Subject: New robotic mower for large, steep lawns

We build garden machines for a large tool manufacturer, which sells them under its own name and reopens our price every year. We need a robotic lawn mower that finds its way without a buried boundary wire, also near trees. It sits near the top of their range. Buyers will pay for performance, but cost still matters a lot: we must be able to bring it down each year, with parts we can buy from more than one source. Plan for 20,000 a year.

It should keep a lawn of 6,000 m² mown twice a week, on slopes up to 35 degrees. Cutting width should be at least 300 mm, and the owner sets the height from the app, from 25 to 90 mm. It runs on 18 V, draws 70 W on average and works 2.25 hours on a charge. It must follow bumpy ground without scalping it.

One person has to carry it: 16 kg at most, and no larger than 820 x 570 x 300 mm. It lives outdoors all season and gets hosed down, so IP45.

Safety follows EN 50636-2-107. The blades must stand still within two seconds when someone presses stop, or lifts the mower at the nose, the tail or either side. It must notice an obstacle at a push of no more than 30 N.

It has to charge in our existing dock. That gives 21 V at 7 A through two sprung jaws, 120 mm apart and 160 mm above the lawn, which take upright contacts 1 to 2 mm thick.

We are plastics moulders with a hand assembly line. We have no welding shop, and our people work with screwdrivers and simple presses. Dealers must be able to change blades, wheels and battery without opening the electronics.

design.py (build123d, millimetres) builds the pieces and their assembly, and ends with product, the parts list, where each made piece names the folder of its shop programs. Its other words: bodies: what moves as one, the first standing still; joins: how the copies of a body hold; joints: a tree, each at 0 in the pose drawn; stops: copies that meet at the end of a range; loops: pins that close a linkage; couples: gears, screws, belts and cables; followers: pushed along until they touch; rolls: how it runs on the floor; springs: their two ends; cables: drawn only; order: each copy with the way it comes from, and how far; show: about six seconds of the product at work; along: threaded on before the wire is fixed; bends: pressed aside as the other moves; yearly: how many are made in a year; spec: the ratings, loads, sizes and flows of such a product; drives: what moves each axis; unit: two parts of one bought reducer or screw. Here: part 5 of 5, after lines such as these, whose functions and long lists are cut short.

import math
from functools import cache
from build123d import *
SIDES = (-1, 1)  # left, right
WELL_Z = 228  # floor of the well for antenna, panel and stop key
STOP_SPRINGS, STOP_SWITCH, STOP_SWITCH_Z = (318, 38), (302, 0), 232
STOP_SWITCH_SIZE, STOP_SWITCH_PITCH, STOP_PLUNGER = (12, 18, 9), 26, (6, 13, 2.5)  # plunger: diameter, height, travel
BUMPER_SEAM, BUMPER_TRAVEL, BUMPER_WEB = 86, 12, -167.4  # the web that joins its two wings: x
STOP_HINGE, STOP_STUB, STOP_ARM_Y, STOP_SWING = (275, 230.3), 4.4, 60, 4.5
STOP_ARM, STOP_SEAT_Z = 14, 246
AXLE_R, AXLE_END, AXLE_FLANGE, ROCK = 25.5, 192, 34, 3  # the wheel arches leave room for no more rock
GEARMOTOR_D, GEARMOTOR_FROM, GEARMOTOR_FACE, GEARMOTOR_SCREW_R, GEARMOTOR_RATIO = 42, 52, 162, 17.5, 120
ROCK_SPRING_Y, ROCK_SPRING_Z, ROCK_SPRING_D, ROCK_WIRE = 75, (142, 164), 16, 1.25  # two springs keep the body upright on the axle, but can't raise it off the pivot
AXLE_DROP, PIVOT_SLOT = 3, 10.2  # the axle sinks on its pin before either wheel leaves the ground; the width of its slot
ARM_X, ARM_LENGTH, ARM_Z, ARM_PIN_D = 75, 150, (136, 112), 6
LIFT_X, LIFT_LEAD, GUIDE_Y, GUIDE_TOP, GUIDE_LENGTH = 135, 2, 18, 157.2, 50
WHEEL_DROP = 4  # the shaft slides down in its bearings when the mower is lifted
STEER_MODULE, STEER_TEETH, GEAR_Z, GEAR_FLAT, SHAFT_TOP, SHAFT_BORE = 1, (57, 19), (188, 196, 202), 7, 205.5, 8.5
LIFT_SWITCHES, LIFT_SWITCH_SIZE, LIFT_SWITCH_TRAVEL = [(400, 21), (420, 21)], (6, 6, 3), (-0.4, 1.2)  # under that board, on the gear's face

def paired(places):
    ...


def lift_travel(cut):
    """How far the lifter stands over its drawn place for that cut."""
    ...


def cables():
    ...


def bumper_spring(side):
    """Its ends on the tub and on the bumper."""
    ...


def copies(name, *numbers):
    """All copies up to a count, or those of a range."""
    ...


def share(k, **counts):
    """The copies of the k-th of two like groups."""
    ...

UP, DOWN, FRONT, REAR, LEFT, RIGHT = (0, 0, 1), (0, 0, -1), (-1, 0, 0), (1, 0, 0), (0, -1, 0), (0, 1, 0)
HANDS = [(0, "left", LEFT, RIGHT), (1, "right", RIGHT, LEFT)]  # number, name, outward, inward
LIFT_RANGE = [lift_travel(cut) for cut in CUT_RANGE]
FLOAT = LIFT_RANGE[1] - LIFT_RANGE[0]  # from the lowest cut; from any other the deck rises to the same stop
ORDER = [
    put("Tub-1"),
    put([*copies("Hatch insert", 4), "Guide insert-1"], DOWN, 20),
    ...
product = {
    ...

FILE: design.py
    "stops": [
        {"joint": "rock", "at": ROCK, "between": ["Axle top-1", "Tub-1"]}, {"joint": "rock", "at": -ROCK, "between": ["Axle top-1", "Tub-1"]},
        {"joint": "axle drop", "at": 0, "between": ["Axle bottom-1", "Pivot pin-1"]}, {"joint": "axle drop", "at": AXLE_DROP, "between": ["Axle top-1", "Pivot pin-1"]},
        {"joint": "lift", "at": LIFT_RANGE[0], "between": ["Lift nut-1", "Lift clip-1"]}, {"joint": "lift", "at": LIFT_RANGE[1], "between": ["Lifter-1", "Tub-1"]},
        {"joint": "float", "at": 0, "between": ["Lifter-1", "Lift nut-1"]}, {"joint": "float", "at": FLOAT, "between": ["Lifter-1", "Tub-1"]},
        *({"joint": "bumper", "at": at, "between": ["Bumper-1", "Tub-1"]} for at in (0, BUMPER_TRAVEL)),
        {"joint": "stop key", "at": 0, "between": ["Stop key-1", "Panel-1"]}, {"joint": "stop key", "at": STOP_SWING, "between": ["Stop key-1", "Shell-1"]},
        {"joint": "wheel drop", "at": 0, "between": ["Steering shaft-1", "Steering bearing inner-1"]}, {"joint": "wheel drop", "at": WHEEL_DROP, "between": ["Steering gear-1", "Steering bearing inner-2"]},
        *({"joint": "stop plunger", "at": at, "between": ["Stop plunger-1", "Stop switch-1"]} for at in (0, STOP_PLUNGER[2])),
        *({"joint": f"lift plunger {k + 1}", "at": at, "between": share(k, Lift_plunger=1, Lift_switch=1)} for k in (0, 1) for at in LIFT_SWITCH_TRAVEL),
    ],
    "bends": [[name, "Tub-1"] for name in copies("Buffer", 2)],
    "followers": [{"joint": "stop plunger", "between": ["Stop plunger-1", "Stop key-1"], "toward": -1},
                  *({"joint": f"lift plunger {k}", "between": [f"Lift plunger-{k}", "Steering gear-1"], "toward": 1} for k in (1, 2))],
    "loops": [{"between": ["lower arm", "deck"], "at": [ARM_X + ARM_LENGTH, 0, ARM_Z[1]], "axis": list(RIGHT)},
              {"between": ["upper arm", "lifter"], "type": "slot", "along": list(REAR), "at": [LIFT_X, 0, ARM_Z[0]], "axis": list(RIGHT)}],
    "couples": [
        *({"follows": f"{hand} rotor", "drive": f"{hand} wheel", "ratio": GEARMOTOR_RATIO, "between": share(k, Wheel_rotor=1, Wheel_shaft=1), "unit": True} for k, hand, _, _ in HANDS),
        {"follows": "lift screw", "drive": "lift", "ratio": -360 / LIFT_LEAD, "between": ["Lift screw-1", "Lift nut-1"]},
        {"follows": "pinion", "drive": "steering", "ratio": -STEER_TEETH[0] / STEER_TEETH[1], "between": ["Steering pinion-1", "Steering gear-1"]},
    ],

    "springs": [
        *({"copy": f"Rock spring-{k + 1}", "from": ["axle", [*at, ROCK_SPRING_Z[0]]], "to": ["frame", [*at, ROCK_SPRING_Z[1]]]} for k, at in enumerate(paired([(0, ROCK_SPRING_Y)]))),
        *({"copy": f"Bumper spring-{k + 1}", "from": ["frame", list(bumper_spring(side)[0])], "to": ["bumper", list(bumper_spring(side)[1])]} for k, side in enumerate(SIDES)),
        *({"copy": f"Stop spring-{k + 1}", "from": ["frame", [*at, WELL_Z]], "to": ["stop key", [*at, STOP_SEAT_Z]]} for k, at in enumerate(paired([STOP_SPRINGS]))),
    ],
    "rolls": {"along": list(FRONT), "wheels": [["left wheel", "Tyre-1"], ["right wheel", "Tyre-2"], ["rear wheel", "Rear tyre-1"]]},
    "drives": [
        *({"joint": f"{hand} wheel", "by": share(k, Wheel_motor=1, Wheel_rotor=1), "rated": 6, "peak": 15, "speed": 224} for k, hand, _, _ in HANDS),
        *({"joint": f"{hand} disc", "by": share(k, Cutter_motor=1, Cutter_rotor=1), "rated": 0.2, "peak": 0.33, "speed": 16800} for k, hand, _, _ in HANDS),
        {"joint": "lift", "by": ["Lift motor-1", "Lift screw-1"], "rated": 200, "peak": 400, "speed": 2},
        {"joint": "steering", "by": ["Steering motor-1", "Steering motor shaft-1"], "rated": 2.5, "peak": 4, "speed": 90},
        {"joint": "rear wheel", "by": ["Hub motor axle-1", "Hub motor shell-1"], "rated": 2, "peak": 4, "speed": 540},
    ],
    # Rails. 18 V: the battery (10 Ah, its own protection), through a fuse of 15 A, to three transistor switches; with all three off nothing draws current.
    #   Logic: latched on by the panel's power key or by the dock, and held by the controller. 5 V, 3 A (step-down): computer and camera 2 A, lamps 0.4 A,
    #     the motors' Hall sensors 0.1 A. 3.3 V, 0.3 A (linear): controller, encoders and bumper board; the panel through a resettable fuse.
    #   Drives: on only while the controller arms both contacts of the stop switch, which it does after the owner's PIN. A shunt measures their sum,
    #     and the controller slows the wheels to hold it under 12 A.
    #   Charge: 21 V, 7 A from the dock, left contact +, right contact -, one lead of 1.5 mm2 each, through a switch and a diode. The controller measures
    #     the contact's voltage, and opens the switch when the battery is full, frozen or hot.
    # Front wheels (2.8 A, limited to 5.8), cutters (4.1 A, limited to 7), rear wheel (1.7 A, limited to 3): each on an MCT8316Z of 8 A, by one cable of
    #   3 x 0.5 mm2 (rear wheel 3 x 0.25) and five Hall wires and a Micro-Fit plug of 8.5 A. The drivers brake by shorting the windings; three transistors beside each cutter's
    #   driver close with it, and carry most of that current.
    # Lift (0.6 A peak; its pulse encoder in the same cable) and steering (1.3 A peak): each on a DRV8871; their worms hold without power.
    # Steering encoder: SPI. Deck home: a Hall switch under the main board, through the tub's floor; the stop behind it gives the zero.
    # Lifted at the tail: the rear wheel drops, and two switches in the encoder's cable open. Lifted at the nose or a side: the axle drops, and the two Hall latches
    #   of its board let go; each opens a transistor in series with one of those switches. Any of the four, or a broken wire, brakes both cutters in hardware. Tilt: the inertial sensor.
    # Bumper: two Hall latches, which let go after 1.5 of its 12 mm; the pull-ups are on the main board, so that any broken wire reads as a bump.
    #   Rain electrodes: an analogue input, behind a capacitor and a resistor. Panel: I2C. Lamps: one transistor. Camera and antenna: the computer.
    # Stop: the key opens two contacts after 0.8 of its 2.1 mm; any broken wire reads the same. Either contact, or the controller, brakes all five brushless
    #   drivers and shuts both bridges, and two seconds later cuts the drives' rail by a path of its own. A key on the panel starts it again.
    # The shell's leads end in five sealed plugs on the tub's sides; those of the lamps and the panel are soldered to their boards before these are varnished.
    "cables": cables(),
    "order": ORDER,
    "show": [
        {"light": True, "seconds": 0.3},
        {"move": {"lift": LIFT_RANGE[1], "float": 0}, "seconds": 0.8},
        {"move": {"lift": lift_travel(30), "float": 0, "left disc": 720, "right disc": -720}, "seconds": 1.2},
        {"move": {"roll": 300, "left disc": 2160, "right disc": -2160}, "seconds": 1.2, "steady": True},
        {"move": {"roll": 400, "lift": lift_travel(30), "float": 10, "left disc": 2520, "right disc": -2520}, "seconds": 0.4, "steady": True},
        {"move": {"roll": 500, "lift": lift_travel(30), "float": 0, "left disc": 2880, "right disc": -2880}, "seconds": 0.4, "steady": True},
        {"move": {"bumper": BUMPER_TRAVEL, "left disc": 3240, "right disc": -3240}, "seconds": 0.4},
        {"move": {"bumper": 0, "roll": 400, "left disc": 3960, "right disc": -3960}, "seconds": 0.6},
        {"move": {"steering": 90, "left disc": 4680, "right disc": -4680}, "seconds": 1},
        {"move": {"stop key": STOP_SWING}, "seconds": 0.3},
    ],
    "spec": {"size": [741, 513, 267], "grams": 15500, "volts": 18, "watts": 70, "ip": 45, "run_hours": 2.25},
}
